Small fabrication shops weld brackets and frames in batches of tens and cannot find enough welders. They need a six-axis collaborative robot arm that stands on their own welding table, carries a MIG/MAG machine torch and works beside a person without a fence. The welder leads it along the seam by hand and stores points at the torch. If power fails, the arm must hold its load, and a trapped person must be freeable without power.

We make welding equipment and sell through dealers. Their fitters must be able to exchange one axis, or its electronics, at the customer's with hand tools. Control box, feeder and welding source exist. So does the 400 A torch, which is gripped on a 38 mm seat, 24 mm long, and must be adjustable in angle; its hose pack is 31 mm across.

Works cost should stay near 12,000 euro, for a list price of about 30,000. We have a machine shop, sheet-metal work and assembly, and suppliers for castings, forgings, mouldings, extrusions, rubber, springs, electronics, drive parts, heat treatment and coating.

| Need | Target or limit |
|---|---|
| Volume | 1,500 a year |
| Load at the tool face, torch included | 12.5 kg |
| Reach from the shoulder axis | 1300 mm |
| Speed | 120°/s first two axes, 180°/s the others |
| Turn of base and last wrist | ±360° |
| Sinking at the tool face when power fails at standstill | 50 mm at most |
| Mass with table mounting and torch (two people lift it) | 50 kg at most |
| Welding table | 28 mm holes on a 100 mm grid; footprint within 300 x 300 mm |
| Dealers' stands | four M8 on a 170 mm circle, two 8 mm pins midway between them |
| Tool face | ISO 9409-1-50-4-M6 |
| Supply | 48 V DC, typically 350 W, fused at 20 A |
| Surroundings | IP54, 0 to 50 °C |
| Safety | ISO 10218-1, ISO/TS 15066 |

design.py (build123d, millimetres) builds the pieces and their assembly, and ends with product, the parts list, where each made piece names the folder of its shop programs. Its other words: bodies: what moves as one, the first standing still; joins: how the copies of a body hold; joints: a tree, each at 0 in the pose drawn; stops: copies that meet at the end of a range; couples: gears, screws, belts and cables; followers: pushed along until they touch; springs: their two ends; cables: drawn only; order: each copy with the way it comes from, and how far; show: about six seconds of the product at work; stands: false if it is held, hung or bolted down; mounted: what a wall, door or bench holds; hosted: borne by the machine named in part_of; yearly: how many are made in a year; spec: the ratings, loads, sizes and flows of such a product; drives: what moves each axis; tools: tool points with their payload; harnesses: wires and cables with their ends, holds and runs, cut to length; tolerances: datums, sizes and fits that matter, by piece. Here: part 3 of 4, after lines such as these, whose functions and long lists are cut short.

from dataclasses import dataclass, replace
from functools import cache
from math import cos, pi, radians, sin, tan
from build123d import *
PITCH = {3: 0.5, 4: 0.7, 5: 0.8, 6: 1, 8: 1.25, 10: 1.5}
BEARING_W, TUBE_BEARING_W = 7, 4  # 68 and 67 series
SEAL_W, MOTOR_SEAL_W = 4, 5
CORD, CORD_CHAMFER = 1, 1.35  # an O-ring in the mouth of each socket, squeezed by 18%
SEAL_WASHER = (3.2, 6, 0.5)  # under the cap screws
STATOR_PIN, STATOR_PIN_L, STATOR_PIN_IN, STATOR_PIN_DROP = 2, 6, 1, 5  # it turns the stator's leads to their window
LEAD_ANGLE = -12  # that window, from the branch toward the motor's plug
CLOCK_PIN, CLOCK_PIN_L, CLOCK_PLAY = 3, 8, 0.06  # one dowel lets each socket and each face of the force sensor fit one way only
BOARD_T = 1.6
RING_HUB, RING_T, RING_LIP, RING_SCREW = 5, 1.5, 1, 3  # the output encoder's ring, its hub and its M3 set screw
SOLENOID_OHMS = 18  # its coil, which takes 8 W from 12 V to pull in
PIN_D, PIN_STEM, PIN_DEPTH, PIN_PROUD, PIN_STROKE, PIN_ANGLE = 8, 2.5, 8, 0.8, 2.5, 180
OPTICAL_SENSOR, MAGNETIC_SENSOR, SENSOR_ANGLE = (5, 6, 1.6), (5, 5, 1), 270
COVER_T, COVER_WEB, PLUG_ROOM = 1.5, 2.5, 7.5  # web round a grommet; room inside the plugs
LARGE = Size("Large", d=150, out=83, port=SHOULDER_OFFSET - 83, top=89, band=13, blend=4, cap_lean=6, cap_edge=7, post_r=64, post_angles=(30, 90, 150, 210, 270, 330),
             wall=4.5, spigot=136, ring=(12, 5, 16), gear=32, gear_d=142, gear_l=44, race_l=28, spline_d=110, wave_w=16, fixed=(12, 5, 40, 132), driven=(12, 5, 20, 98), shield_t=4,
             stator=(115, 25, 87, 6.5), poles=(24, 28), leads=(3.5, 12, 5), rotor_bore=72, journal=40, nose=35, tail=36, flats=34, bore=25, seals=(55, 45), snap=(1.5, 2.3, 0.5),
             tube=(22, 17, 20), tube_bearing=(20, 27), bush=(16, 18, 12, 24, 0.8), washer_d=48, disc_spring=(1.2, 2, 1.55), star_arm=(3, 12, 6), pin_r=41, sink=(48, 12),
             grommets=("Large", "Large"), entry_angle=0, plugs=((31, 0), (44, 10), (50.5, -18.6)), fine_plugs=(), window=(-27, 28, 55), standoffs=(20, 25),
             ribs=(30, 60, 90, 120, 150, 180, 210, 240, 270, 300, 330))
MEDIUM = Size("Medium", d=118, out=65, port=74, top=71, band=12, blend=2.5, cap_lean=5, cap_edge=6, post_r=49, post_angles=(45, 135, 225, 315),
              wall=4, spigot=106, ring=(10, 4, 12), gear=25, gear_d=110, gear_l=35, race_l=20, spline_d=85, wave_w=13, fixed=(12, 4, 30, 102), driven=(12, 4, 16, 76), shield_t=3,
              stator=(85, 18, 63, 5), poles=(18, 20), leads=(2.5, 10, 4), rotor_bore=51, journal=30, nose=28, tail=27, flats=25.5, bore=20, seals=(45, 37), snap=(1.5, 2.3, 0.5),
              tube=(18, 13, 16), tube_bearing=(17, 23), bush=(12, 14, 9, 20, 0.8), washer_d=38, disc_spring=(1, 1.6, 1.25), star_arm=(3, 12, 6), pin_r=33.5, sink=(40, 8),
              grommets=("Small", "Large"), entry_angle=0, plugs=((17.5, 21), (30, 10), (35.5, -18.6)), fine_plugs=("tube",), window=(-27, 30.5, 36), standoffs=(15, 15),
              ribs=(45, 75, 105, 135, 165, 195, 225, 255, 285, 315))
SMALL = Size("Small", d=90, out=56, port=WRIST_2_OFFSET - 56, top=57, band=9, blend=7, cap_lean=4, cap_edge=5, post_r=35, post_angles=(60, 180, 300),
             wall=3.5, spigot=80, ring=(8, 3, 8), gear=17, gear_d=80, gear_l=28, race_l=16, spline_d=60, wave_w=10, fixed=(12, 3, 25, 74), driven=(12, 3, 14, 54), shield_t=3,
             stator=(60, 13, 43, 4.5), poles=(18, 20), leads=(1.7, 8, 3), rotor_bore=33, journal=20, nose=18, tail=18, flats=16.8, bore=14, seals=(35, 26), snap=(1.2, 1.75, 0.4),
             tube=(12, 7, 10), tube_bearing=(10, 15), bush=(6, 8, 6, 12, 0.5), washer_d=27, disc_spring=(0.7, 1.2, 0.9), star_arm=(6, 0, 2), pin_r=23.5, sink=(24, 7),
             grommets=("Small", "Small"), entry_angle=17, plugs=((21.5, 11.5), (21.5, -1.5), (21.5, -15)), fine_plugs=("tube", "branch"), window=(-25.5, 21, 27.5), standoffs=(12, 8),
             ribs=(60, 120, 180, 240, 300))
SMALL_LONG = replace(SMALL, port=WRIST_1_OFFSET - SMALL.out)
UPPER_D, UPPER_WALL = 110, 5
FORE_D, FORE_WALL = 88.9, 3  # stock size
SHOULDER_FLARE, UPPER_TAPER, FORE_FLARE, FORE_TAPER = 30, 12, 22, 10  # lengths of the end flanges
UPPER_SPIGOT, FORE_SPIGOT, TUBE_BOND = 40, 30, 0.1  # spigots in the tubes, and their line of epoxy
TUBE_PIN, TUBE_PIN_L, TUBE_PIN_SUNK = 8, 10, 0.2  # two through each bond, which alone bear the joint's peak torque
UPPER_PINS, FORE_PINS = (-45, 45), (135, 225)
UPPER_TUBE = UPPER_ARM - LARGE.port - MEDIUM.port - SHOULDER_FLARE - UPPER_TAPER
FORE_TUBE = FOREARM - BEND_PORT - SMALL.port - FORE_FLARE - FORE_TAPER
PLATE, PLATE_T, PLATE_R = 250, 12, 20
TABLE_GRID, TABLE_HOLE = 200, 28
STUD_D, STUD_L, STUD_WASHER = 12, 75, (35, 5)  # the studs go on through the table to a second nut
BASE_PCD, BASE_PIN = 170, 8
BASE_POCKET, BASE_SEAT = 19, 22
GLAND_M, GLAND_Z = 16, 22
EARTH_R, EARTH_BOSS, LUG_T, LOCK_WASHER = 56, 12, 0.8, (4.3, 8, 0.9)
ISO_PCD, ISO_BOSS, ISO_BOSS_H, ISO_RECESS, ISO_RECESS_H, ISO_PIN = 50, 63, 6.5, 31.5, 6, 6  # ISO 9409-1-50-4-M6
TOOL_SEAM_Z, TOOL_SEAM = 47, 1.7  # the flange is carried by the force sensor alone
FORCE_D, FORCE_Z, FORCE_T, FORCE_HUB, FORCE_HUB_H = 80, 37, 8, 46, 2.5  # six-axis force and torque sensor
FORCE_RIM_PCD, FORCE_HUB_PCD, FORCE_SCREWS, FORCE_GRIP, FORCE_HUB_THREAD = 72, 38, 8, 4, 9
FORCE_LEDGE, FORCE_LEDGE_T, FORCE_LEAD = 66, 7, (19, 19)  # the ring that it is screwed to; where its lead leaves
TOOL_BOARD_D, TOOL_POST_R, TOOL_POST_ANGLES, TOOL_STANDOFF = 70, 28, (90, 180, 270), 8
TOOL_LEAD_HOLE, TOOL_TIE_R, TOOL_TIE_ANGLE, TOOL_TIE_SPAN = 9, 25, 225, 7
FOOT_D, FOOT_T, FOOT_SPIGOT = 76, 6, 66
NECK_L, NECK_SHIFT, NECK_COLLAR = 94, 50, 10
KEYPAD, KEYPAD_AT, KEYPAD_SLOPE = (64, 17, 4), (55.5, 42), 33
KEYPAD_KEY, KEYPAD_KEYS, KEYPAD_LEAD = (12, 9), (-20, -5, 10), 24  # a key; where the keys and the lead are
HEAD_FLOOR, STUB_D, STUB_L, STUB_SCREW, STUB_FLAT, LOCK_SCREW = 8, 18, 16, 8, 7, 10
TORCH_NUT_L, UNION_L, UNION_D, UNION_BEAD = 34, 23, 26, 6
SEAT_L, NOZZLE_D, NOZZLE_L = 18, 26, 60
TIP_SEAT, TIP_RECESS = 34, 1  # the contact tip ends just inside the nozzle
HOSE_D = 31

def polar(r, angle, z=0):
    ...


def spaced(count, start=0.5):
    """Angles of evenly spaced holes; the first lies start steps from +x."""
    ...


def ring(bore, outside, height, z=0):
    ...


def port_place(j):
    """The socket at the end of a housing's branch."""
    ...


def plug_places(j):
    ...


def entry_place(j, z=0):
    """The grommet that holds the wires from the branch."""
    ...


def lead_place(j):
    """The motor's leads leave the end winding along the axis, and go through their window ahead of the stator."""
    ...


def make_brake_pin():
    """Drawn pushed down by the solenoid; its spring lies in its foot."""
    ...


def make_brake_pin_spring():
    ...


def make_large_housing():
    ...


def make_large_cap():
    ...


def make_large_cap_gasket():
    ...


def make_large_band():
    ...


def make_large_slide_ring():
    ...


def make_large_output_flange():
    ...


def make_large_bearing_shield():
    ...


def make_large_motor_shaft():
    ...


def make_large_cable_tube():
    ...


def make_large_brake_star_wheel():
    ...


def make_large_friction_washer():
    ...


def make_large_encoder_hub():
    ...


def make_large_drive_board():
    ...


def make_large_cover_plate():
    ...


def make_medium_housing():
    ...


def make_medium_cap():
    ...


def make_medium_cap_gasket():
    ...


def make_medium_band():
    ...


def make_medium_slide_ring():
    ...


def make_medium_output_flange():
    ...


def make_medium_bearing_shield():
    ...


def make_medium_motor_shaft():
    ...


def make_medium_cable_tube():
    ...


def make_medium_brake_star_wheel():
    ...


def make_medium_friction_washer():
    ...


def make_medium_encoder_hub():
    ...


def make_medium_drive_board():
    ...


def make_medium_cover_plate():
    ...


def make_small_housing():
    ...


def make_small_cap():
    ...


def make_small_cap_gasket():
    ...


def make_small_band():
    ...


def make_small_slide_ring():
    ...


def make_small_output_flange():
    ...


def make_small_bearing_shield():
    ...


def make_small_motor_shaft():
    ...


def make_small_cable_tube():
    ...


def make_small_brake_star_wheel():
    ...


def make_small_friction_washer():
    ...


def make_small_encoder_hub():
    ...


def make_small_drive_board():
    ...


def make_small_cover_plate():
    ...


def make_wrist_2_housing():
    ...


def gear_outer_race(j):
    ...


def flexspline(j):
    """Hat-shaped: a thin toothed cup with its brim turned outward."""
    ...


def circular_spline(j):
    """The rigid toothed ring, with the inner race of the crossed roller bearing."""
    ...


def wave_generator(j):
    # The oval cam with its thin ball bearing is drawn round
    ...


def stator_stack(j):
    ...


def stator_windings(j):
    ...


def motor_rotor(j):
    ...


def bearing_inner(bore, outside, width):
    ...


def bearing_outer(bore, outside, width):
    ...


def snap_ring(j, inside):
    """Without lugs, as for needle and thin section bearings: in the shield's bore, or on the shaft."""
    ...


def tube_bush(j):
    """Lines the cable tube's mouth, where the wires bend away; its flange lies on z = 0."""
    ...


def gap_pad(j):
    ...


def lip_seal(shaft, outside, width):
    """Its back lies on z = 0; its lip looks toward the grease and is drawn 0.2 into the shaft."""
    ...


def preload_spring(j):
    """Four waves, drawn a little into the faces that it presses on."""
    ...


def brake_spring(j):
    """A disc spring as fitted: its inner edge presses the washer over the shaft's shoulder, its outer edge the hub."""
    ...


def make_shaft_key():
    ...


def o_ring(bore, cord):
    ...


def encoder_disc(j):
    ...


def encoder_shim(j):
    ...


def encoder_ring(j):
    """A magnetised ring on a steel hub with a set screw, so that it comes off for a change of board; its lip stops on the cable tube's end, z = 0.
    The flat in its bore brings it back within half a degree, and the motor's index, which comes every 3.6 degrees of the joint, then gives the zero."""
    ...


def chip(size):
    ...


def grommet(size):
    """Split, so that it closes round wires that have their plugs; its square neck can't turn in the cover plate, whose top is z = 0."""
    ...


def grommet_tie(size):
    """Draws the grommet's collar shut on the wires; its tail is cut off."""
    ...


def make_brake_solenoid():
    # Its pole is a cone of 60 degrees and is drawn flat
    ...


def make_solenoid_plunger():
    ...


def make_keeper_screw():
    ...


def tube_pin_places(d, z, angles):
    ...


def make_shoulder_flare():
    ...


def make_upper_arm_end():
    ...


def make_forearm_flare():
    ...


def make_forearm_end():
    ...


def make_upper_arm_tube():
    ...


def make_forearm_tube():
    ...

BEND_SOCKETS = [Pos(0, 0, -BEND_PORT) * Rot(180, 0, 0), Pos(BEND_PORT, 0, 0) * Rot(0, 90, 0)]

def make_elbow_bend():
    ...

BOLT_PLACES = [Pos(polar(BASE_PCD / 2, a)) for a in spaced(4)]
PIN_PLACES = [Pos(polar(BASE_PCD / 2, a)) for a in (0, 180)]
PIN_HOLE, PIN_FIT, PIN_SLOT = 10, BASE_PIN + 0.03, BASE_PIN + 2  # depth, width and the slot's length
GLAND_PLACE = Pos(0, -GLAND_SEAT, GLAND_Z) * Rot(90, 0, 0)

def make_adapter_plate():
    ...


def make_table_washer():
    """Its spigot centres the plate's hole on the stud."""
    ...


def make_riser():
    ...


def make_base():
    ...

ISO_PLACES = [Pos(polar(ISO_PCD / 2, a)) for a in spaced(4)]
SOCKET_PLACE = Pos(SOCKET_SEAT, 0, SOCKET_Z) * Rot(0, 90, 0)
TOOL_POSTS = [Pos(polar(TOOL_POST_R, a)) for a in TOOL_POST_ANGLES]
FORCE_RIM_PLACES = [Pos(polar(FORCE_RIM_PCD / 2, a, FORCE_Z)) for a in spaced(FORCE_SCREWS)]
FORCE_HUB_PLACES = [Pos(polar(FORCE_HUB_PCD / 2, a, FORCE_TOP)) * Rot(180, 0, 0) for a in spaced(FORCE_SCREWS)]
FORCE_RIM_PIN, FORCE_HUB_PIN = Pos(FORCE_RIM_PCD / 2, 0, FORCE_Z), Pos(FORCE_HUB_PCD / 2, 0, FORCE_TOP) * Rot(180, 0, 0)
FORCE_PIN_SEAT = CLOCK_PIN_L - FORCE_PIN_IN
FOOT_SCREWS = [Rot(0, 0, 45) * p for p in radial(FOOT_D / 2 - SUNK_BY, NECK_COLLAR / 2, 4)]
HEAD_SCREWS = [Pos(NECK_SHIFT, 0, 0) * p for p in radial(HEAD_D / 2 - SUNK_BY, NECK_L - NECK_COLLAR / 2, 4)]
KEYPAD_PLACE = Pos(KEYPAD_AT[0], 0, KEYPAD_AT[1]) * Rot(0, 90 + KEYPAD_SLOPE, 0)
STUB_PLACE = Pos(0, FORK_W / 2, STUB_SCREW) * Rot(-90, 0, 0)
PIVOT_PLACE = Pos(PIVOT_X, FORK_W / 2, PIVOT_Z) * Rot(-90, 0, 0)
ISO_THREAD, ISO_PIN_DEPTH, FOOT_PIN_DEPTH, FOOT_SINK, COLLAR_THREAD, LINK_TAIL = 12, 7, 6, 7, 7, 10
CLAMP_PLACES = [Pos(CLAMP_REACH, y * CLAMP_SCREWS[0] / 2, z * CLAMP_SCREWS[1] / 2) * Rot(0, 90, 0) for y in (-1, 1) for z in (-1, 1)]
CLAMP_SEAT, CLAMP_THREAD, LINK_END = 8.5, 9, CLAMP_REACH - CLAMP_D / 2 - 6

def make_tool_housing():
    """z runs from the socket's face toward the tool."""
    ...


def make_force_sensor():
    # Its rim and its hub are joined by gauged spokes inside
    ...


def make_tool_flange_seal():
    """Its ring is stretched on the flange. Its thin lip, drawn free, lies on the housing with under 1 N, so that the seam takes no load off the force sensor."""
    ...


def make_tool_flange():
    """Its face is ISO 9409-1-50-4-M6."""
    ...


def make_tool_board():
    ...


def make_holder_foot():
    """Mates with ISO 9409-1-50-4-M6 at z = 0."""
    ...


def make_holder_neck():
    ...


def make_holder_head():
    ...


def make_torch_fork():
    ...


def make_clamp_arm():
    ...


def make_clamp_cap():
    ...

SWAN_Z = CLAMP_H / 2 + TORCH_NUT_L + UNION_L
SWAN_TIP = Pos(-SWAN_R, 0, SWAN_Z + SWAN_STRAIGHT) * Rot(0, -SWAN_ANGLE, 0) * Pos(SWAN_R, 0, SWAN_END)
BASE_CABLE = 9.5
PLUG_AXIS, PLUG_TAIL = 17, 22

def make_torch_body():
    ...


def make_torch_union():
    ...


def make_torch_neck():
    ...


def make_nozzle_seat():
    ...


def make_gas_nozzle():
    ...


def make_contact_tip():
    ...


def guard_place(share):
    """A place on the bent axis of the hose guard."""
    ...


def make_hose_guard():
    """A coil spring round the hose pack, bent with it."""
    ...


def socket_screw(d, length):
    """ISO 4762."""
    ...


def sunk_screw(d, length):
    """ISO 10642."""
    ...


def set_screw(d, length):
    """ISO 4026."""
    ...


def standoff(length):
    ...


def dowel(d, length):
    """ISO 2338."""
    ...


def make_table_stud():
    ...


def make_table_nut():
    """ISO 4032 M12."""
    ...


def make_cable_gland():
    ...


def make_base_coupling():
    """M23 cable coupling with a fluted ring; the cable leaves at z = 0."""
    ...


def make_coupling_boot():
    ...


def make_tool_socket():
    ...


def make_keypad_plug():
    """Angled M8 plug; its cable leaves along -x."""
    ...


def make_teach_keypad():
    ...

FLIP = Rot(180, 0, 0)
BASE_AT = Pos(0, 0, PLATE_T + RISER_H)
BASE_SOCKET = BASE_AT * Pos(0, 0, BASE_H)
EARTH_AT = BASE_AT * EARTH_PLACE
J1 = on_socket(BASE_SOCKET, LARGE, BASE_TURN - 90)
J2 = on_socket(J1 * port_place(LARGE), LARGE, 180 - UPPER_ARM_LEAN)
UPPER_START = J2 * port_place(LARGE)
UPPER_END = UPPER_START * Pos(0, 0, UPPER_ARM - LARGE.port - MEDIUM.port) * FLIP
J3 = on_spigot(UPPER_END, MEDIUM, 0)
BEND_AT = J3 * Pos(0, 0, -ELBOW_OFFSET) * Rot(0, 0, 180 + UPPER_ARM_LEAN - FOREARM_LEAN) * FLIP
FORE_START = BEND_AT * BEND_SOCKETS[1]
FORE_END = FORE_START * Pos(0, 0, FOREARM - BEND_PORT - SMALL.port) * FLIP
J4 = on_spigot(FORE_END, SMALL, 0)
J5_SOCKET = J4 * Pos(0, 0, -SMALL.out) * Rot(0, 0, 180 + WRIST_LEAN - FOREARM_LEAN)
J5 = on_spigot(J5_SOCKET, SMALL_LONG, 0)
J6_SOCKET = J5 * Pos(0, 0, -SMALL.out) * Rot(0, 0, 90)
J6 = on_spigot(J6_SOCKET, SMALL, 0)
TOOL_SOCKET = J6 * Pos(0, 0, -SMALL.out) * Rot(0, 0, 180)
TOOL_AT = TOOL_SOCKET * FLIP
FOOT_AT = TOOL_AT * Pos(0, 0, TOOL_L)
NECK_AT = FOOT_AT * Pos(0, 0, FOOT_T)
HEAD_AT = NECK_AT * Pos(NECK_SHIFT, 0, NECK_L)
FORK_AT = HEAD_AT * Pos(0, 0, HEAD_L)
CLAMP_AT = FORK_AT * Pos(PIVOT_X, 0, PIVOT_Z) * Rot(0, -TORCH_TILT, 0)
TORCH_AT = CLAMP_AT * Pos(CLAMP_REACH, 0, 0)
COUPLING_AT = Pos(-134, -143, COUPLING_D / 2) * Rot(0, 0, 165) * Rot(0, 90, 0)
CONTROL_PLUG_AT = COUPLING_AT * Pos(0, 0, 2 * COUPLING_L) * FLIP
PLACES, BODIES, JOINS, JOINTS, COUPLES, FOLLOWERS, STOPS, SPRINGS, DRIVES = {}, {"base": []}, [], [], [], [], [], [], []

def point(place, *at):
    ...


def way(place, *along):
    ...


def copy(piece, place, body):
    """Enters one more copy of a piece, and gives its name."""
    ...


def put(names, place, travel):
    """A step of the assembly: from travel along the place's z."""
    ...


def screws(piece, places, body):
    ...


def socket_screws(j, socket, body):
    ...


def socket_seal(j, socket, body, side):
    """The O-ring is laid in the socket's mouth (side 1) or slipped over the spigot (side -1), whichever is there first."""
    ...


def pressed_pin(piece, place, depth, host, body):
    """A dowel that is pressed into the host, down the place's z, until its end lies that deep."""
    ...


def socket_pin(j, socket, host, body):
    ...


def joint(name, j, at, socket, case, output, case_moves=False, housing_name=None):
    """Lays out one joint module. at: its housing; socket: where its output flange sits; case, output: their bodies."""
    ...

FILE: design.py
def arm_tube(body, start, end, length, names, d, tube_length, bonded, angles):
    """A tube bonded with epoxy to its two finished end flanges, in a jig that takes them by their spigots and notches; there the pins' holes are reamed through both."""
    tube_at = start * Pos(0, 0, length)
    first, tube, last = (copy(n, p, body) for n, p in zip(names, (start, tube_at, end)))
    JOINS.extend([[first, tube, "glue"], [last, tube, "glue"]])
    pins = [pressed_pin("Tube pin", tube_at * p, TUBE_PIN_SUNK + TUBE_PIN_L, flange, body)
            for flange, z in ((first, bonded / 2), (last, tube_length - bonded / 2)) for p in tube_pin_places(d, z, angles)]
    JOINS.extend([pin["put"][0], tube, "press"] for pin in pins)
    return [{"group": f"{body} tube", "steps": [{"put": [tube]}, put(first, start, -60), put(last, start, 60), *pins]}, put(f"@{body} tube", start, 40)]


def bend_steps():
    bend = copy("Elbow bend", BEND_AT, "forearm")
    pins = [socket_pin(MEDIUM, BEND_AT * socket, bend, "forearm") for socket in BEND_SOCKETS]
    return [{"group": "elbow bend", "steps": [{"put": [bend]}, *pins]}, put("@elbow bend", BEND_AT, 40)]


def foot_steps():
    plate, riser, base = copy("Adapter plate", Pos(), "base"), copy("Riser", Pos(0, 0, PLATE_T), "base"), copy("Base", BASE_AT, "base")
    pins = [copy("Base pin", BASE_AT * p * Pos(0, 0, 1 - PIN_HOLE), "base") for p in PIN_PLACES]
    low_pins = [copy("Base pin", p * Pos(0, 0, PLATE_T + 1 - PIN_HOLE), "base") for p in PIN_PLACES]
    JOINS.extend([*([pin, riser, "press"] for pin in pins), *([pin, plate, "press"] for pin in low_pins)])
    seats = [BASE_AT * p * Pos(0, 0, BASE_SEAT) for p in BOLT_PLACES]
    studs = [Pos(side * TABLE_GRID / 2, -TABLE_GRID / 2, 0) for side in (-1, 1)]
    return [{"put": [plate]}, *[put([copy(piece, p * Pos(0, 0, z), "base") for p in studs], BASE_AT, 100) for piece, z in (("Table stud", STUD_L), ("Table washer", PLATE_T), ("Table nut", PLATE_T + STUD_WASHER[1]))],
            put(low_pins, BASE_AT, 30), put(riser, BASE_AT, 100), put(pins, BASE_AT, 30), put(base, BASE_AT, 30), socket_pin(LARGE, BASE_SOCKET, base, "base"),
            put([copy("Base washer", p, "base") for p in seats], BASE_AT, 100),
            put([copy("Base bolt", p * Pos(0, 0, 1.6), "base") for p in seats], BASE_AT, 200), put(copy("Cable gland", BASE_AT * GLAND_PLACE, "base"), GLAND_PLACE, 30),
            put([copy("Base coupling", COUPLING_AT, "base"), copy("Coupling boot", COUPLING_AT, "base"), copy("Control cable plug", CONTROL_PLUG_AT, "base")], BASE_AT, 40),
            *screws("Earth lock washer", [EARTH_AT * Pos(0, 0, LUG_T)], "base"), *screws("Earth screw", [EARTH_AT * Pos(0, 0, LUG_T + LOCK_WASHER[2])], "base")]


TOOL_BOARD_AT = TOOL_AT * Pos(0, 0, FORCE_Z - TOOL_STANDOFF) * FLIP


def tool_steps():
    def part(piece, place=TOOL_AT):
        return copy(piece, place, "tool")

    floor, grip = TOOL_AT * Pos(0, 0, FORCE_Z) * FLIP, Pos(0, 0, FORCE_GRIP)
    case, flange, seal = part("Tool housing"), part("Tool flange"), part("Tool flange seal", TOOL_AT * Pos(0, 0, TOOL_SEAM_Z))
    inside = [{"put": [case]}, socket_pin(SMALL, TOOL_SOCKET, case, "tool"), pressed_pin("Clocking pin", TOOL_AT * FORCE_RIM_PIN, FORCE_PIN_SEAT, case, "tool"),
              put(part("Force sensor"), TOOL_AT, 30), put([part("Sensor rim screw, thread lock", TOOL_AT * p * grip) for p in FORCE_RIM_PLACES], TOOL_AT, 30),
              {"group": "tool face", "steps": [{"put": [flange]}, pressed_pin("Clocking pin", TOOL_AT * FORCE_HUB_PIN, FORCE_PIN_SEAT, flange, "tool"), put(seal, TOOL_AT, -20)]},
              put("@tool face", TOOL_AT, 30),
              put([part("Sensor hub screw, thread lock", TOOL_AT * p * grip) for p in FORCE_HUB_PLACES], floor, 60),
              put([part(f"Standoff {TOOL_STANDOFF}", floor * p) for p in TOOL_POSTS], floor, 60), put(part("Tool board", TOOL_BOARD_AT), floor, 60),
              put([part("Cap screw", TOOL_BOARD_AT * p * Pos(0, 0, BOARD_T)) for p in TOOL_POSTS], floor, 60), *screws("Tool socket", [TOOL_AT * SOCKET_PLACE], "tool")]
    return [{"group": "tool flange", "steps": inside}, socket_seal(SMALL, TOOL_SOCKET, "tool", -1), put("@tool flange", TOOL_AT, 40), *socket_screws(SMALL, TOOL_SOCKET, "tool")]


def torch_steps():
    def part(piece, place):
        return copy(piece, place, "tool")

    pin = part("Tool pin", FOOT_AT * Pos(ISO_PCD / 2, 0, 1 - ISO_PIN_DEPTH))
    neck, keypad, arm, half = part("Holder neck", NECK_AT), part("Teach keypad", NECK_AT * KEYPAD_PLACE), part("Clamp arm", CLAMP_AT), part("Clamp cap", CLAMP_AT)
    tip = TORCH_AT * SWAN_TIP
    torch = [part("Torch body", TORCH_AT), part("Torch union nut", TORCH_AT * Pos(0, 0, SWAN_Z - UNION_L)), part("Torch neck", TORCH_AT), part("Nozzle seat", tip),
             part("Contact tip", tip * Pos(0, 0, SEAT_L + TIP_SEAT)), part("Gas nozzle", tip * Pos(0, 0, SEAT_L)), part("Hose guard", TORCH_AT)]
    JOINS.extend([[pin, "Tool flange-1", "press"], [keypad, neck, "glue"]])
    return [put(pin, TOOL_AT, 20), put(part("Holder foot", FOOT_AT), TOOL_AT, 30),
            put([part("Holder screw, thread lock", FOOT_AT * p * Pos(0, 0, FOOT_T + NECK_COLLAR - 1 - FOOT_SINK)) for p in ISO_PLACES], TOOL_AT, 40),
            put(neck, TOOL_AT, 30), *screws("Collar screw, thread lock", [NECK_AT * p for p in FOOT_SCREWS], "tool"),
            put(part("Holder head", HEAD_AT), TOOL_AT, 30), *screws("Collar screw, thread lock", [NECK_AT * p for p in HEAD_SCREWS], "tool"),
            put(keypad, NECK_AT * KEYPAD_PLACE, 20), *screws("Keypad plug", [TOOL_AT * SOCKET_PLACE], "tool"),
            put(part("Torch fork", FORK_AT), TOOL_AT, 30), *screws("Fork screw", [FORK_AT * STUB_PLACE], "tool"), put(arm, CLAMP_AT * Rot(0, 90, 0), 40),
            *screws("Base washer", [FORK_AT * PIVOT_PLACE], "tool"), put(part("Pivot screw", FORK_AT * PIVOT_PLACE * Pos(0, 0, 1.6)), FORK_AT * PIVOT_PLACE, 50),
            put(torch, CLAMP_AT * Rot(0, 90, 0), 100), put(half, CLAMP_AT * Rot(0, 90, 0), 50), put([part("Clamp screw", CLAMP_AT * p * Pos(0, 0, CLAMP_SEAT)) for p in CLAMP_PLACES], CLAMP_AT * Rot(0, 90, 0), 40)]


MODULES = [joint("base axis", LARGE, J1, BASE_SOCKET, "shoulder link", "base", case_moves=True),
           joint("shoulder", LARGE, J2, J1 * port_place(LARGE), "upper arm", "shoulder link", case_moves=True),
           joint("elbow", MEDIUM, J3, BEND_AT * BEND_SOCKETS[0], "upper arm", "forearm"),
           joint("wrist 1", SMALL, J4, J5_SOCKET, "forearm", "first wrist link"),
           joint("wrist 2", SMALL_LONG, J5, J6_SOCKET, "first wrist link", "second wrist link", housing_name="Wrist 2 housing"),
           joint("wrist 3", SMALL, J6, TOOL_SOCKET, "second wrist link", "tool")]
SOCKETS = [(LARGE, BASE_SOCKET, "base"), (LARGE, J1 * port_place(LARGE), "shoulder link"), (LARGE, UPPER_START, "upper arm"), (MEDIUM, UPPER_END, "upper arm"),
           (MEDIUM, BEND_AT * BEND_SOCKETS[0], "forearm"), (MEDIUM, FORE_START, "forearm"), (SMALL, FORE_END, "forearm"), (SMALL, J5_SOCKET, "first wrist link"),
           (SMALL, J6_SOCKET, "second wrist link"), (SMALL, TOOL_SOCKET, "tool")]
UPPER_PIECES, FORE_PIECES = ("Shoulder flare", "Upper arm tube", "Upper arm end"), ("Forearm flare", "Forearm tube", "Forearm end")


def mount(k, s, travel, *entries):
    """Builds module k aside and screws it on at socket s; the wires that this brings to the entries of those modules are then clamped.
    A module's own wires are clamped while it is aside, but the base cable's only once they have come up through the first."""
    name, steps, own = MODULES[k]["name"], MODULES[k]["steps"], MODULES[k]["clamping"][0]
    aside, joined = (own, [step for e in entries for step in MODULES[e]["clamping"][1]]) if k else ([], own)
    return [{"group": name, "steps": steps + aside}, socket_seal(*SOCKETS[s], 1 if travel > 0 else -1), put("@" + name, SOCKETS[s][1], travel), *socket_screws(*SOCKETS[s]), *joined]

ORDER = [*foot_steps(), *mount(0, 0, 40), *mount(1, 1, 40, 0), socket_seal(*SOCKETS[2], 1),
         *arm_tube("upper arm", UPPER_START, UPPER_END, SHOULDER_FLARE, UPPER_PIECES, UPPER_D, UPPER_TUBE, UPPER_SPIGOT, UPPER_PINS), *socket_screws(*SOCKETS[2]), *mount(2, 3, -40, 1, 2),
         socket_seal(*SOCKETS[4], -1), *bend_steps(), *socket_screws(*SOCKETS[4]), socket_seal(*SOCKETS[5], 1),
         *arm_tube("forearm", FORE_START, FORE_END, FORE_FLARE, FORE_PIECES, FORE_D, FORE_TUBE, FORE_SPIGOT, FORE_PINS), *socket_screws(*SOCKETS[5]),
         *mount(3, 6, -40, 3), *mount(4, 7, -40, 4), *mount(5, 8, -40, 5), *tool_steps(),
         # Each band is a closed ring: it waits on its housing while the modules are joined and is then pulled over the screws
         *[{"put": [copy(f"{j.name} band", socket, body)], "in_place": "opened"} for j, socket, body in SOCKETS],
         *[step for m in MODULES for step in m["closing"]], *torch_steps()]


ARM_BUS = [("+48V", "red"), ("GND", "black"), ("BUS_A", "white"), ("BUS_B", "blue")]
TRUNK_CORES = 3  # contacts and wires for each pole
TRUNK = [*ARM_BUS[:1] * TRUNK_CORES, *ARM_BUS[1:2] * TRUNK_CORES, *ARM_BUS[2:]]
FUSES = {"Large": 20, "Medium": 8, "Small": 5}  # amps, slow: in the control box, behind the elbow, behind each wrist
# Supply and bus wires behind those fuses: fine-stranded, in thin PTFE, with a long lay. They bear 2550, 3440 and 3950 degrees of twist a metre,
# which is 365, 407 and 397 degrees on the 143, 118 and 100 mm from the grommet to the cable tube's mouth alone
GAUGES = {"Large": (20, 22), "Medium": (24, 26), "Small": (26, 26)}
EARTH_PIN = str(len(TRUNK) + 1)
PHASES = [("U", "blue"), ("V", "green"), ("W", "yellow")]
MOTOR_LEADS = {"Large": ("AWG12 PTFE", 17.5), "Medium": ("AWG16 PTFE", 11.8), "Small": ("AWG20 PTFE", 5.3)}  # wire, lasting amps
SENSOR_PINS = [("+24V", "red"), *ARM_BUS[1:]]
TOOL_PINS = [("AI2", "white"), ("AI3", "brown"), ("DI1", "green"), ("DI0", "yellow"), ("+24V_TOOL", "grey"), ("DO1_LOW", "pink"), ("DO0_LOW", "blue"), ("GND", "red")]
FREE_LENGTHS = {"Base cable": 300, "Earth": 110, "Shoulder wires": 226, "Upper arm wires": 605, "Forearm wires": 730, "Wrist 1 wires": 184, "Wrist 2 wires": 169, "Wrist 3 wires": 190,
                "Large": 90, "Medium": 84, "Small": 70}
LOOP_LENGTHS = {"Large": (72, 65), "Medium": (55, 45), "Small": (40, 35)}  # from a board's two bus plugs to their grommets
LOOP_UNDER_CAP = {"Large": 18, "Medium": 9, "Small": 5.5}


def plug(module, ref, **more):
    return {"board": module["board"], "ref": ref, **more}


def loop(module, name, to):
    """The top of the wires' loop from a plug to its grommet."""
    j, (x, y) = module["size"], plug_places(module["size"])[name]
    return point(module["at"], (x + to.position.X) / 2, (y + to.position.Y) / 2, j.top - LOOP_UNDER_CAP[j.name])


def tube_way(module, beyond):
    """From the board's plug over to the middle grommet, and on with the free length beyond it down the cable tube."""
    j, at = module["size"], module["at"]
    return [LOOP_LENGTHS[j.name][0], loop(module, "tube", Pos()), "grommet", beyond, point(at, 0, 0, j.dish_z)]


def grommet_hold(module):
    j, at = module["size"], module["at"]
    return {"grommet": {"by": module["grommet"], "at": point(at, 0, 0, j.cover_z + COVER_T / 2), "along": way(at), "after": module["grommet"]}}


def branch_way(module, beyond=None):
    """From the board's plug to the outer grommet, down beside the board's flat and out through the branch."""
    j, at = module["size"], module["at"]
    return [LOOP_LENGTHS[j.name][1], loop(module, "branch", entry_place(j)), f"{module['name']} entry", *([] if beyond is None else [beyond]),
            point(at, j.board_flat + 5, entry_place(j).position.Y, j.board_z), point(at, j.port - j.band - 3, 0, 2)]


def entry_hold(module):
    j, at = module["size"], module["at"]
    return {f"{module['name']} entry": {"by": module["entry"], "at": point(at * entry_place(j, j.cover_z + COVER_T / 2)), "along": way(at), "after": module["entry"]}}


def trunk_wires(start, end, size="Large", inlet="+48V"):
    (power, data), amps = GAUGES[size], round(FUSES[size] / TRUNK_CORES, 1)
    fused = {} if size == "Large" else {"+48V": f"+48V_OUT>{inlet}"}
    return [[fused.get(net, net), f"{start}.{k}", f"{end}.{k}", *([f"AWG{data} PTFE flex {colour}", 0.06] if "BUS" in net else [f"AWG{power} PTFE flex {colour}", amps])]
            for k, (net, colour) in enumerate(TRUNK, 1)]


def bus_plug(module, ref, **more):
    return plug(module, ref, keyed="no need: like sockets of a board have the same pins, and swapped plugs only put a fuse ahead of the board", **more)


def joint_harness(name, module, end, beyond, holds, wires, **later):
    """The wires that pass through a joint and twist with it. They belong to the module, and are plugged into the next when the two are joined."""
    return {"name": name, "after": module["cover"], "ends": {"a": bus_plug(module, "J1", fitted_in_place=True), "b": {**end, **later}},
            "holds": {**grommet_hold(module), **holds},
            "runs": [{"via": ["a", *tube_way(module, FREE_LENGTHS[name]), *beyond, "b"], "cover": "twisted"}], "wires": wires}


def link_harness(name, module, other, after, wires, *through):
    return joint_harness(name, module, bus_plug(other, "J2"), [*through, *branch_way(other)[::-1]], entry_hold(other), wires, after=after)


def upper_arm_harness(first, last):
    name = "Upper arm wires"
    return {"name": name, "after": f"@{last['name']}", "ends": {"a": bus_plug(first, "J2"), "b": bus_plug(last, "J2")}, "holds": {**entry_hold(first), **entry_hold(last)},
            "runs": [{"via": ["a", *branch_way(first, FREE_LENGTHS[name]), *branch_way(last)[::-1], "b"], "cover": "twisted"}], "wires": trunk_wires("a", "b")}


def tool_harness(module):
    """These wires are plugged and tied to the tool board before its housing goes on, and then wind half round in it."""
    tie = TOOL_BOARD_AT * Rot(0, 0, TOOL_TIE_ANGLE) * Pos(TOOL_TIE_R, 0, BOARD_T + 1.6)
    coil = [point(TOOL_BOARD_AT, *polar(r, a, z)) for r, a, z in ((15, 75, 12), (28, 115, 12), (29, 150, 11), (28, 185, 7))]
    return joint_harness("Wrist 3 wires", module, {"board": "Tool board-1", "ref": "J1"}, [*coil, "tie", 45, point(TOOL_BOARD_AT, -3, -21, 16)],
                         {"tie": {"tie": "Tool board-1", "at": point(tie), "along": way(tie, 0, 1, 0)}}, trunk_wires("a", "b", "Small", "+48V_IN"))


def motor_harness(module):
    j, at, name = module["size"], module["at"], f"{module['name']} motor leads".capitalize()
    lead, (wire, amps) = at * lead_place(j), MOTOR_LEADS[j.name]
    pins = {net: point(lead, *polar(j.leads[0] / 2, a)) for (net, _), a in zip(PHASES, spaced(3))}
    y = plug_places(j)["motor"][1]
    over = [point(at, j.board_flat - 1, 0.9 * y, j.top - LOOP_UNDER_CAP[j.name] - 2), point(at, j.board_flat + 5, 0.7 * y, j.board_z)]
    return {"name": name, "after": module["windings"],
            "ends": {"motor": {"on": module["windings"], "by": "lead", "at": point(lead), "out": way(lead), "pins": pins}, "drive": plug(module, "J3", fitted_in_place=True, after=module["cover"])},
            "runs": [["drive", FREE_LENGTHS[j.name], *over, point(at, *polar(j.sleeve_r - 3, LEAD_ANGLE, j.can_z)), "motor"]],
            "wires": [[net, f"drive.{k}", f"motor.{net}", f"{wire} {colour}", amps] for k, (net, colour) in enumerate(PHASES, 1)]}


def trunk_cable(start, end, area, kind):
    cores = [[net, str(k), str(k), f"{colour} {0.34 if 'BUS' in net else area} mm2", wire[-1]] for k, ((net, colour), wire) in enumerate(zip(TRUNK, trunk_wires(start, end)), 1)]
    return {"kind": f"6x{area} + 1x2.5 + 2x0.34 screened {kind}", "d": BASE_CABLE, "from": start, "to": end, "cores": [*cores, ["PE", EARTH_PIN, EARTH_PIN, "green-yellow 2.5 mm2", 0]]}


def base_harness():
    """It is earthed in the open base; its cores go up through the base joint as this is set on."""
    gland, later = BASE_AT * GLAND_PLACE, "@base axis"
    return {"name": "Base cable", "after": "Base coupling-1",
            "ends": {"inlet": {"on": "Control cable plug-1", "drawn": "Base coupling-1", "by": "M23 9", "at": point(COUPLING_AT), "out": way(COUPLING_AT, 0, 0, -1)},
                     "cores": {"by": "strip", "at": point(gland, 0, 0, -25), "along": way(gland, 0, 0, -1)},
                     "earth": {"on": "Base-1", "by": "ring M4", "at": point(EARTH_AT), "out": way(EARTH_AT, -1, 0, 0), "row": way(EARTH_AT)},
                     "drive": bus_plug(MODULES[0], "J1", fitted_in_place=True, after=later)},
            "holds": {"gland": {"by": "Cable gland-1", "at": point(gland, 0, 0, 10), "along": way(gland)}, **grommet_hold(MODULES[0])},
            "runs": [["inlet", 220, [-100, -153, 18], [-59, -160, 42], [-20, -160, 78], "gland", 35, "cores"],
                     {"via": ["drive", *tube_way(MODULES[0], FREE_LENGTHS["Base cable"]), point(BASE_AT, 0, 0, GLAND_Z + 15), "cores"], "cover": "twisted"}, ["cores", FREE_LENGTHS["Earth"], "earth"]],
            "cables": [trunk_cable("inlet", "cores", 0.53, "PTFE robot cable")], "wires": [*trunk_wires("cores", "drive"), ["PE", f"cores.{EARTH_PIN}", "earth.1", "2.5 mm2 green-yellow"]]}


def control_harness():
    tail = way(CONTROL_PLUG_AT, 0, 0, -1)
    return {"name": "Control cable", "ends": {"plug": {"on": "Base coupling-1", "drawn": "Control cable plug-1", "by": "M23 9", "at": point(CONTROL_PLUG_AT), "out": tail},
                                              "box": {"by": "open", "at": [-381, 102, BASE_CABLE / 2 + 1], "out": [0, -1, 0]}},  # it goes on for 6 m to the control box
            "runs": [["plug", 270, [-330, -55, 6], [-377, 33, 5], "box"]],
            "cables": [trunk_cable("plug", "box", 0.85, "robot cable")]}


def tool_harnesses():
    socket, keypad, sensor = TOOL_AT * SOCKET_PLACE, NECK_AT * KEYPAD_PLACE, TOOL_BOARD_AT * Pos(*FORCE_LEAD, -TOOL_STANDOFF)
    return [{"name": "Force sensor lead", "after": "Tool board-1",
             "ends": {"board": {"board": "Tool board-1", "ref": "J3"},
                      "sensor": {"on": "Force sensor-1", "by": "lead", "at": point(sensor), "out": way(sensor), "pins": {str(k): point(sensor, *polar(0.8, a)) for k, a in enumerate(spaced(4), 1)}}},
             "runs": [["board", 40, point(sensor, 0, 0, TOOL_STANDOFF + 6), "sensor"]],
             "wires": [[net, f"board.{k}", f"sensor.{k}", f"AWG28 PTFE {colour}", 0.06] for k, (net, colour) in enumerate(SENSOR_PINS, 1)]},
            {"name": "Tool socket leads", "after": "Tool socket-1",
             "ends": {"board": {"board": "Tool board-1", "ref": "J2", "fitted_in_place": True},
                      "socket": {"on": "Tool socket-1", "by": "lead", "at": point(socket, 0, 0, -9), "out": way(socket, 0, 0, -1),
                                 "pins": {str(k): point(socket, *polar(1.8, a, -9)) for k, a in enumerate(spaced(8), 1)}}},
             "runs": [["board", 35, "socket"]],
             "wires": [[net, f"board.{k}", f"socket.{k}", f"AWG26 PTFE {colour}", 0.6 if k > 4 else 0.01] for k, (net, colour) in enumerate(TOOL_PINS, 1)]},
            {"name": "Keypad lead", "after": "Keypad plug-1",
             "ends": {"plug": {"on": "Tool socket-1", "drawn": "Keypad plug-1", "by": "M8 8", "at": point(socket, -PLUG_TAIL, 0, PLUG_AXIS), "out": way(socket), "exit": way(socket, -1, 0, 0)},
                      "keys": {"on": "Teach keypad-1", "by": "mould", "at": point(keypad, KEYPAD_LEAD, 0, KEYPAD[2]), "out": way(keypad)}},
             "runs": [["plug", 62, "keys"]], "cables": [{"kind": "4x0.14 sensor cable", "d": 3.5, "from": "plug", "to": "keys", "amps": 0.05}]}]


M1, M2, M3, M4, M5, M6 = MODULES
HARNESSES = [
    control_harness(), base_harness(),
    link_harness("Shoulder wires", M2, M1, "@shoulder", trunk_wires("a", "b")), upper_arm_harness(M2, M3),
    link_harness("Forearm wires", M3, M4, "@wrist 1", trunk_wires("a", "b", "Medium"), point(FORE_START)),
    link_harness("Wrist 1 wires", M4, M5, "@wrist 2", trunk_wires("a", "b", "Small")),
    link_harness("Wrist 2 wires", M5, M6, "@wrist 3", trunk_wires("a", "b", "Small")), tool_harness(M6),
    *map(motor_harness, MODULES), *tool_harnesses()]

# Rails: 48 V from the control box, 7.3 A as a rule, fused at 20 A; shoulder and elbow lifting at full speed take 30 A for about a second.
# It goes with the RS-485 bus from board to board (J1, J2): on three contacts and wires a pole, fused at 8 A for the forearm and at 5 A behind each wrist.
# The base cable's ninth core earths the bare base at a screw of its own.
# Each drive board makes 12 V, 1 A for its gate drivers and its brake solenoid (X1; the spring sets the brake without it); a clamp on that rail blows the converter's fuse if it fails short.
# The solenoid is pulled in with 8 W for 0.2 s and held at 30% pulse width, 0.5 W. Each of the two channels has a 3.3 V regulator of its own: 0.2 A for the drive controller, its transceiver,
# the current amplifiers and the optical sensor (U1); 0.1 A for the supervisor, its transceiver and the magnetic sensor (U2). Both sensors sit on the board.
# The three half bridges drive the motor over J3: 23 A at peak on the large joints, 16 A at the elbow, 7.5 A in the wrists.
# The stop button opens the box's contactors and ends its enable telegrams. Within 4 ms the drive controller opens the bridges and the solenoid's low side, and the supervisor,
# which alone reads the output encoder and sees the three currents only through dividers, opens the 12 V of both; either stops the joint, even while a turning motor keeps the rail up.
# The tool board, fused at 1 A, makes 24 V, 0.7 A for the force sensor, which is on the bus, and for the tool socket and the keypad.
# The hose pack comes with the torch and brings current, wire and gas from the feeder. It hangs free; its points are given on the nearest links only so that it follows
HOSE_PATH = [[133, -198, 984], [92, -245, 972], [36, -285, 906], [17, -290, 814], [48, -270, 688], [105, -190, 508], [119, -115, 384], [112, 0, 295], [85, 85, 200], [15, 180, 105]]
CABLES = [{"d": HOSE_D, "finish": "black rubber",
           "through": [*[["tool", point(TORCH_AT * guard_place(share)), way(TORCH_AT * guard_place(share), 0, 0, -1)] for share in (0, 0.5, 1)],
                       *[[body, at] for body, at in zip(["tool"] + ["second wrist link"] * 3 + ["forearm"] + ["shoulder link"] * 3 + ["base"] * 2, HOSE_PATH)],
                       ["base", [-90, 420, HOSE_D / 2], [-0.2, 1, 0]]]}]

WELD_PATH = [((-12, -22, -21, -28, 21, -9), 1, False), ((-12, -22, -29, -36, 21, -9), 0.4, False), ((-10, -35, -23, -42, 21, -12), 0.6, True), ((-8, -47, -14, -44, 21, -13), 0.6, True),
             ((-29, -49, -12, -56, 2, 65), 0.8, False), ((-13, -39, -19, -53, 4, 50), 0.7, True), ((6, -33, -23, -49, 6, 30), 0.7, True), ((6, -32, -13, -38, 6, 30), 0.4, False),
             ((0, 0, 0, 0, 0, 0), 0.9, False)]
SHOW = [*[{"move": {m["name"]: a for m, a in zip(MODULES, angles)}, "seconds": seconds, "steady": steady} for angles, seconds, steady in WELD_PATH],
        {"move": {f"{m['name']} solenoid": PIN_STROKE for m in MODULES}, "seconds": 0.2}]


def placed(name, piece):
    return [place * piece for place in PLACES[name]]


if __name__ == "__main__":
    assembly = Compound(children=[
        *placed("Adapter plate", make_adapter_plate()),  # Adapter plate
        *placed("Riser", make_riser()),  # Riser
        *placed("Base", make_base()),  # Base
        *placed("Shoulder flare", make_shoulder_flare()),  # Shoulder flare
        *placed("Upper arm tube", make_upper_arm_tube()),  # Upper arm tube
        *placed("Upper arm end", make_upper_arm_end()),  # Upper arm end
        *placed("Elbow bend", make_elbow_bend()),  # Elbow bend
        *placed("Forearm flare", make_forearm_flare()),  # Forearm flare
        *placed("Forearm tube", make_forearm_tube()),  # Forearm tube
        *placed("Forearm end", make_forearm_end()),  # Forearm end
        *placed("Wrist 2 housing", make_wrist_2_housing()),  # Wrist 2 housing
        *placed("Large housing", make_large_housing()),  # Large housing
        *placed("Large cap", make_large_cap()),  # Large cap
        *placed("Large cap gasket", make_large_cap_gasket()),  # Large cap gasket
        *placed("Large band", make_large_band()),  # Large band
        *placed("Large slide ring", make_large_slide_ring()),  # Large slide ring
        *placed("Large output flange", make_large_output_flange()),  # Large output flange
        *placed("Large bearing shield", make_large_bearing_shield()),  # Large bearing shield
        *placed("Large motor shaft", make_large_motor_shaft()),  # Large motor shaft
        *placed("Large cable tube", make_large_cable_tube()),  # Large cable tube
        *placed("Large brake star wheel", make_large_brake_star_wheel()),  # Large brake star wheel
        *placed("Large friction washer", make_large_friction_washer()),  # Large friction washer
        *placed("Large encoder hub", make_large_encoder_hub()),  # Large encoder hub
        *placed("Large drive board", make_large_drive_board()),  # Large drive board
        *placed("Large cover plate", make_large_cover_plate()),  # Large cover plate
        *placed("Large motor stator", stator_stack(LARGE)),  # Large motor stator
        *placed("Large motor windings", stator_windings(LARGE)),  # Large motor windings
        *placed("Large motor rotor", motor_rotor(LARGE)),  # Large motor rotor
        *placed("Large gear outer race", gear_outer_race(LARGE)),  # Large gear outer race
        *placed("Large flexspline", flexspline(LARGE)),  # Large flexspline
        *placed("Large circular spline", circular_spline(LARGE)),  # Large circular spline
        *placed("Large wave generator", wave_generator(LARGE)),  # Large wave generator
        *placed("Large bearing inner ring", bearing_inner(*LARGE.bearing, BEARING_W)),  # Large bearing inner ring
        *placed("Large bearing outer ring", bearing_outer(*LARGE.bearing, BEARING_W)),  # Large bearing outer ring
        *placed("Large motor lip seal", lip_seal(LARGE.journal, LARGE.seals[0], MOTOR_SEAL_W)),  # Large motor lip seal
        *placed("Large output lip seal", lip_seal(LARGE.nose, LARGE.seals[1], SEAL_W)),  # Large output lip seal
        *placed("Large bearing wave spring", preload_spring(LARGE)),  # Large bearing wave spring
        *placed("Large brake disc spring", brake_spring(LARGE)),  # Large brake disc spring
        *placed("Large O-ring", o_ring(LARGE.spigot, CORD)),  # Large O-ring
        *placed("Large encoder shim", encoder_shim(LARGE)),  # Large encoder shim
        *placed("Large encoder disc", encoder_disc(LARGE)),  # Large encoder disc
        *placed("Large output encoder ring", encoder_ring(LARGE)),  # Large output encoder ring
        *placed("Large tube bearing inner ring", bearing_inner(*LARGE.tube_bearing, TUBE_BEARING_W)),  # Large tube bearing inner ring
        *placed("Large tube bearing outer ring", bearing_outer(*LARGE.tube_bearing, TUBE_BEARING_W)),  # Large tube bearing outer ring
        *placed("Large bore snap ring", snap_ring(LARGE, True)),  # Large bore snap ring
        *placed("Large shaft snap ring", snap_ring(LARGE, False)),  # Large shaft snap ring
        *placed("Large tube bush", tube_bush(LARGE)),  # Large tube bush
        *placed("Large thermal pad", gap_pad(LARGE)),  # Large thermal pad
        *placed("Large grommet", grommet("Large")),  # Large grommet
        *placed("Large cable tie", grommet_tie("Large")),  # Large cable tie
        *placed("Large gear screw", socket_screw(*LARGE.fixed[1:3])),  # Large gear screw
        *placed("Large flange screw, thread lock", socket_screw(*LARGE.driven[1:3])),  # Large flange screw, thread lock
        *placed("Large ring screw, thread lock", sunk_screw(*LARGE.ring[1:])),  # Large ring screw, thread lock
        *placed("Medium housing", make_medium_housing()),  # Medium housing
        *placed("Medium cap", make_medium_cap()),  # Medium cap
        *placed("Medium cap gasket", make_medium_cap_gasket()),  # Medium cap gasket
        *placed("Medium band", make_medium_band()),  # Medium band
        *placed("Medium slide ring", make_medium_slide_ring()),  # Medium slide ring
        *placed("Medium output flange", make_medium_output_flange()),  # Medium output flange
        *placed("Medium bearing shield", make_medium_bearing_shield()),  # Medium bearing shield
        *placed("Medium motor shaft", make_medium_motor_shaft()),  # Medium motor shaft
        *placed("Medium cable tube", make_medium_cable_tube()),  # Medium cable tube
        *placed("Medium brake star wheel", make_medium_brake_star_wheel()),  # Medium brake star wheel
        *placed("Medium friction washer", make_medium_friction_washer()),  # Medium friction washer
        *placed("Medium encoder hub", make_medium_encoder_hub()),  # Medium encoder hub
        *placed("Medium drive board", make_medium_drive_board()),  # Medium drive board
        *placed("Medium cover plate", make_medium_cover_plate()),  # Medium cover plate
        *placed("Medium motor stator", stator_stack(MEDIUM)),  # Medium motor stator
        *placed("Medium motor windings", stator_windings(MEDIUM)),  # Medium motor windings
        *placed("Medium motor rotor", motor_rotor(MEDIUM)),  # Medium motor rotor
        *placed("Medium gear outer race", gear_outer_race(MEDIUM)),  # Medium gear outer race
        *placed("Medium flexspline", flexspline(MEDIUM)),  # Medium flexspline
        *placed("Medium circular spline", circular_spline(MEDIUM)),  # Medium circular spline
        *placed("Medium wave generator", wave_generator(MEDIUM)),  # Medium wave generator
        *placed("Medium bearing inner ring", bearing_inner(*MEDIUM.bearing, BEARING_W)),  # Medium bearing inner ring
        *placed("Medium bearing outer ring", bearing_outer(*MEDIUM.bearing, BEARING_W)),  # Medium bearing outer ring
        *placed("Medium motor lip seal", lip_seal(MEDIUM.journal, MEDIUM.seals[0], MOTOR_SEAL_W)),  # Medium motor lip seal
        *placed("Medium output lip seal", lip_seal(MEDIUM.nose, MEDIUM.seals[1], SEAL_W)),  # Medium output lip seal
        *placed("Medium bearing wave spring", preload_spring(MEDIUM)),  # Medium bearing wave spring
        *placed("Medium brake disc spring", brake_spring(MEDIUM)),  # Medium brake disc spring
        *placed("Medium O-ring", o_ring(MEDIUM.spigot, CORD)),  # Medium O-ring
        *placed("Medium encoder shim", encoder_shim(MEDIUM)),  # Medium encoder shim
        *placed("Medium encoder disc", encoder_disc(MEDIUM)),  # Medium encoder disc
        *placed("Medium output encoder ring", encoder_ring(MEDIUM)),  # Medium output encoder ring
        *placed("Medium tube bearing inner ring", bearing_inner(*MEDIUM.tube_bearing, TUBE_BEARING_W)),  # Medium tube bearing inner ring
        *placed("Medium tube bearing outer ring", bearing_outer(*MEDIUM.tube_bearing, TUBE_BEARING_W)),  # Medium tube bearing outer ring
        *placed("Medium bore snap ring", snap_ring(MEDIUM, True)),  # Medium bore snap ring
        *placed("Medium shaft snap ring", snap_ring(MEDIUM, False)),  # Medium shaft snap ring
        *placed("Medium tube bush", tube_bush(MEDIUM)),  # Medium tube bush
        *placed("Medium thermal pad", gap_pad(MEDIUM)),  # Medium thermal pad
        *placed("Medium gear screw", socket_screw(*MEDIUM.fixed[1:3])),  # Medium gear screw
        *placed("Medium flange screw, thread lock", socket_screw(*MEDIUM.driven[1:3])),  # Medium flange screw, thread lock
        *placed("Medium ring screw, thread lock", sunk_screw(*MEDIUM.ring[1:])),  # Medium ring screw, thread lock
        *placed("Small housing", make_small_housing()),  # Small housing
        *placed("Small cap", make_small_cap()),  # Small cap
        *placed("Small cap gasket", make_small_cap_gasket()),  # Small cap gasket
        *placed("Small band", make_small_band()),  # Small band
        *placed("Small slide ring", make_small_slide_ring()),  # Small slide ring
        *placed("Small output flange", make_small_output_flange()),  # Small output flange
        *placed("Small bearing shield", make_small_bearing_shield()),  # Small bearing shield
        *placed("Small motor shaft", make_small_motor_shaft()),  # Small motor shaft
        *placed("Small cable tube", make_small_cable_tube()),  # Small cable tube
        *placed("Small brake star wheel", make_small_brake_star_wheel()),  # Small brake star wheel
        *placed("Small friction washer", make_small_friction_washer()),  # Small friction washer
        *placed("Small encoder hub", make_small_encoder_hub()),  # Small encoder hub
        *placed("Small drive board", make_small_drive_board()),  # Small drive board
        *placed("Small cover plate", make_small_cover_plate()),  # Small cover plate
        *placed("Small motor stator", stator_stack(SMALL)),  # Small motor stator
        *placed("Small motor windings", stator_windings(SMALL)),  # Small motor windings
        *placed("Small motor rotor", motor_rotor(SMALL)),  # Small motor rotor
        *placed("Small gear outer race", gear_outer_race(SMALL)),  # Small gear outer race
        *placed("Small flexspline", flexspline(SMALL)),  # Small flexspline
        *placed("Small circular spline", circular_spline(SMALL)),  # Small circular spline
        *placed("Small wave generator", wave_generator(SMALL)),  # Small wave generator
        *placed("Small bearing inner ring", bearing_inner(*SMALL.bearing, BEARING_W)),  # Small bearing inner ring
        *placed("Small bearing outer ring", bearing_outer(*SMALL.bearing, BEARING_W)),  # Small bearing outer ring
        *placed("Small motor lip seal", lip_seal(SMALL.journal, SMALL.seals[0], MOTOR_SEAL_W)),  # Small motor lip seal
        *placed("Small output lip seal", lip_seal(SMALL.nose, SMALL.seals[1], SEAL_W)),  # Small output lip seal
        *placed("Small bearing wave spring", preload_spring(SMALL)),  # Small bearing wave spring
        *placed("Small brake disc spring", brake_spring(SMALL)),  # Small brake disc spring
        *placed("Small O-ring", o_ring(SMALL.spigot, CORD)),  # Small O-ring
        *placed("Small encoder shim", encoder_shim(SMALL)),  # Small encoder shim
        *placed("Small encoder disc", encoder_disc(SMALL)),  # Small encoder disc
        *placed("Small output encoder ring", encoder_ring(SMALL)),  # Small output encoder ring
        *placed("Small tube bearing inner ring", bearing_inner(*SMALL.tube_bearing, TUBE_BEARING_W)),  # Small tube bearing inner ring
        *placed("Small tube bearing outer ring", bearing_outer(*SMALL.tube_bearing, TUBE_BEARING_W)),  # Small tube bearing outer ring
        *placed("Small bore snap ring", snap_ring(SMALL, True)),  # Small bore snap ring
        *placed("Small shaft snap ring", snap_ring(SMALL, False)),  # Small shaft snap ring
        *placed("Small tube bush", tube_bush(SMALL)),  # Small tube bush
        *placed("Small thermal pad", gap_pad(SMALL)),  # Small thermal pad
        *placed("Small grommet", grommet("Small")),  # Small grommet
        *placed("Small cable tie", grommet_tie("Small")),  # Small cable tie
        *placed("Small gear screw", socket_screw(*SMALL.fixed[1:3])),  # Small gear screw
        *placed("Small flange screw, thread lock", socket_screw(*SMALL.driven[1:3])),  # Small flange screw, thread lock
        *placed("Small ring screw, thread lock", sunk_screw(*SMALL.ring[1:])),  # Small ring screw, thread lock
        *placed("Shaft key", make_shaft_key()),  # Shaft key
        *placed("Stator pin", dowel(STATOR_PIN, STATOR_PIN_L)),  # Stator pin
        *placed("Clocking pin", dowel(CLOCK_PIN, CLOCK_PIN_L)),  # Clocking pin
        *placed("Tube pin", dowel(TUBE_PIN, TUBE_PIN_L)),  # Tube pin
        *placed("Brake pin", make_brake_pin()),  # Brake pin
        *placed("Brake pin spring", make_brake_pin_spring()),  # Brake pin spring
        *placed("Brake solenoid", make_brake_solenoid()),  # Brake solenoid
        *placed("Solenoid plunger", make_solenoid_plunger()),  # Solenoid plunger
        *placed("Keeper screw, thread lock", make_keeper_screw()),  # Keeper screw, thread lock
        *placed("Tool housing", make_tool_housing()),  # Tool housing
        *placed("Force sensor", make_force_sensor()),  # Force sensor
        *placed("Sensor rim screw, thread lock", socket_screw(3, 10)),  # Sensor rim screw, thread lock
        *placed("Sensor hub screw, thread lock", socket_screw(4, 12)),  # Sensor hub screw, thread lock
        *placed("Tool flange seal", make_tool_flange_seal()),  # Tool flange seal
        *placed("Tool flange", make_tool_flange()),  # Tool flange
        *placed("Tool board", make_tool_board()),  # Tool board
        *placed("Tool socket", make_tool_socket()),  # Tool socket
        *placed("Holder foot", make_holder_foot()),  # Holder foot
        *placed("Holder neck", make_holder_neck()),  # Holder neck
        *placed("Holder head", make_holder_head()),  # Holder head
        *placed("Teach keypad", make_teach_keypad()),  # Teach keypad
        *placed("Keypad plug", make_keypad_plug()),  # Keypad plug
        *placed("Torch fork", make_torch_fork()),  # Torch fork
        *placed("Clamp arm", make_clamp_arm()),  # Clamp arm
        *placed("Clamp cap", make_clamp_cap()),  # Clamp cap
        *placed("Torch body", make_torch_body()),  # Torch body
        *placed("Torch neck", make_torch_neck()),  # Torch neck
        *placed("Nozzle seat", make_nozzle_seat()),  # Nozzle seat
        *placed("Contact tip", make_contact_tip()),  # Contact tip
        *placed("Gas nozzle", make_gas_nozzle()),  # Gas nozzle
        *placed("Hose guard", make_hose_guard()),  # Hose guard
        *placed("Table stud", make_table_stud()),  # Table stud
        *placed("Table nut", make_table_nut()),  # Table nut
        *placed("Cable gland", make_cable_gland()),  # Cable gland
        *placed("Base coupling", make_base_coupling()),  # Base coupling
        *placed("Coupling boot", make_coupling_boot()),  # Coupling boot
        *placed("Torch union nut", make_torch_union()),  # Torch union nut
        *placed("Control cable plug", make_base_coupling()),  # Control cable plug
        *placed("Optical encoder sensor", chip(OPTICAL_SENSOR)),  # Optical encoder sensor
        *placed("Magnetic encoder sensor", chip(MAGNETIC_SENSOR)),  # Magnetic encoder sensor
        *placed("Standoff 8", standoff(8)),  # Standoff 8
        *placed("Standoff 12", standoff(12)),  # Standoff 12
        *placed("Standoff 15", standoff(15)),  # Standoff 15
        *placed("Standoff 20", standoff(20)),  # Standoff 20
        *placed("Standoff 25", standoff(25)),  # Standoff 25
        *placed("Table washer", make_table_washer()),  # Table washer
        *placed("Base bolt", socket_screw(8, 100)),  # Base bolt
        *placed("Base washer", ring(8.4, 16, 1.6)),  # Base washer
        *placed("Base pin", dowel(BASE_PIN, 16)),  # Base pin
        *placed("Tool pin", dowel(ISO_PIN, 10)),  # Tool pin
        *placed("Cap screw", socket_screw(3, 6)),  # Cap screw
        *placed("Holder screw, thread lock", socket_screw(6, 16)),  # Holder screw, thread lock
        *placed("Collar screw, thread lock", sunk_screw(3, 10)),  # Collar screw, thread lock
        *placed("Fork screw", set_screw(LOCK_SCREW, 10)),  # Fork screw
        *placed("Encoder set screw", set_screw(3, RING_SCREW)),  # Encoder set screw
        *placed("Earth screw", socket_screw(4, 12)),  # Earth screw
        *placed("Earth lock washer", ring(*LOCK_WASHER)),  # Earth lock washer
        *placed("Cap screw washer", ring(*SEAL_WASHER)),  # Cap screw washer
        *placed("Pivot screw", socket_screw(8, 35)),  # Pivot screw
        *placed("Clamp screw", socket_screw(4, 16)),  # Clamp screw
    ])

GREY, BLUE, BRIGHT = "#6f6c6a paint", "#8fb6d0 plastic", "brushed aluminium"
WROUGHT, CAST = "aluminium 6061-T6", "aluminium A356"  # the foundry treats its castings to T6, which their routes leave out
MOTORS = {"Large": ("4.3 N m, 48 V, wound for 2100 rpm", 549, 370, 367), "Medium": ("1.9 N m, 48 V, wound for 3100 rpm", 228, 147, 155),
          "Small": ("0.62 N m, 48 V, wound for 3100 rpm", 88, 78, 66)}  # rating; grams of stack, windings, rotor
GEARS = {"Large": (178, 1170, 270, 1200, 400), "Medium": (87, 490, 150, 540, 210), "Small": (31, 215, 70, 230, 75)}  # N m at 2000 rpm; grams of race, flexspline, spline, cam

# The clutches are set to slip at 5.6, 2.7 and 1 N m, which is 565, 270 and 100 at the joint: twice the lasting torque, and under the gears' momentary peaks of 841, 369 and 143
SPRING_NEWTONS = {"Large": (115, 950), "Medium": (100, 600), "Small": (75, 330)}  # bearing preload, brake
TORCH = "MIG/MAG machine welding torch 400 A with swan neck and hose pack"
COUPLING = "M23 cable coupling and plug, 8 pins of 8 A and an earth pin of 20 A"
SOLENOID = f"tubular push solenoid 12 V 8 W at 25% duty for the pin brake, 13 x 16, {SOLENOID_OHMS} ohm, conical pole, 1.5 N at a stroke of 2.5, through plunger, solder pins"


def made(name, material, finish, **more):
    return {name: {"folder": name.lower().replace(" ", "_"), "material": material, "finish": finish, **more}}


def bought(name, what, material, finish, grams=None, **more):
    return {name: {"bought": what, "material": material, "finish": finish, **({"grams": grams} if grams else {}), **more}}


def thread(male, d, start, end, pitch=None):
    return {"male": male, "d": d, "pitch": pitch or PITCH[d], "from": list(start), "to": list(end)}
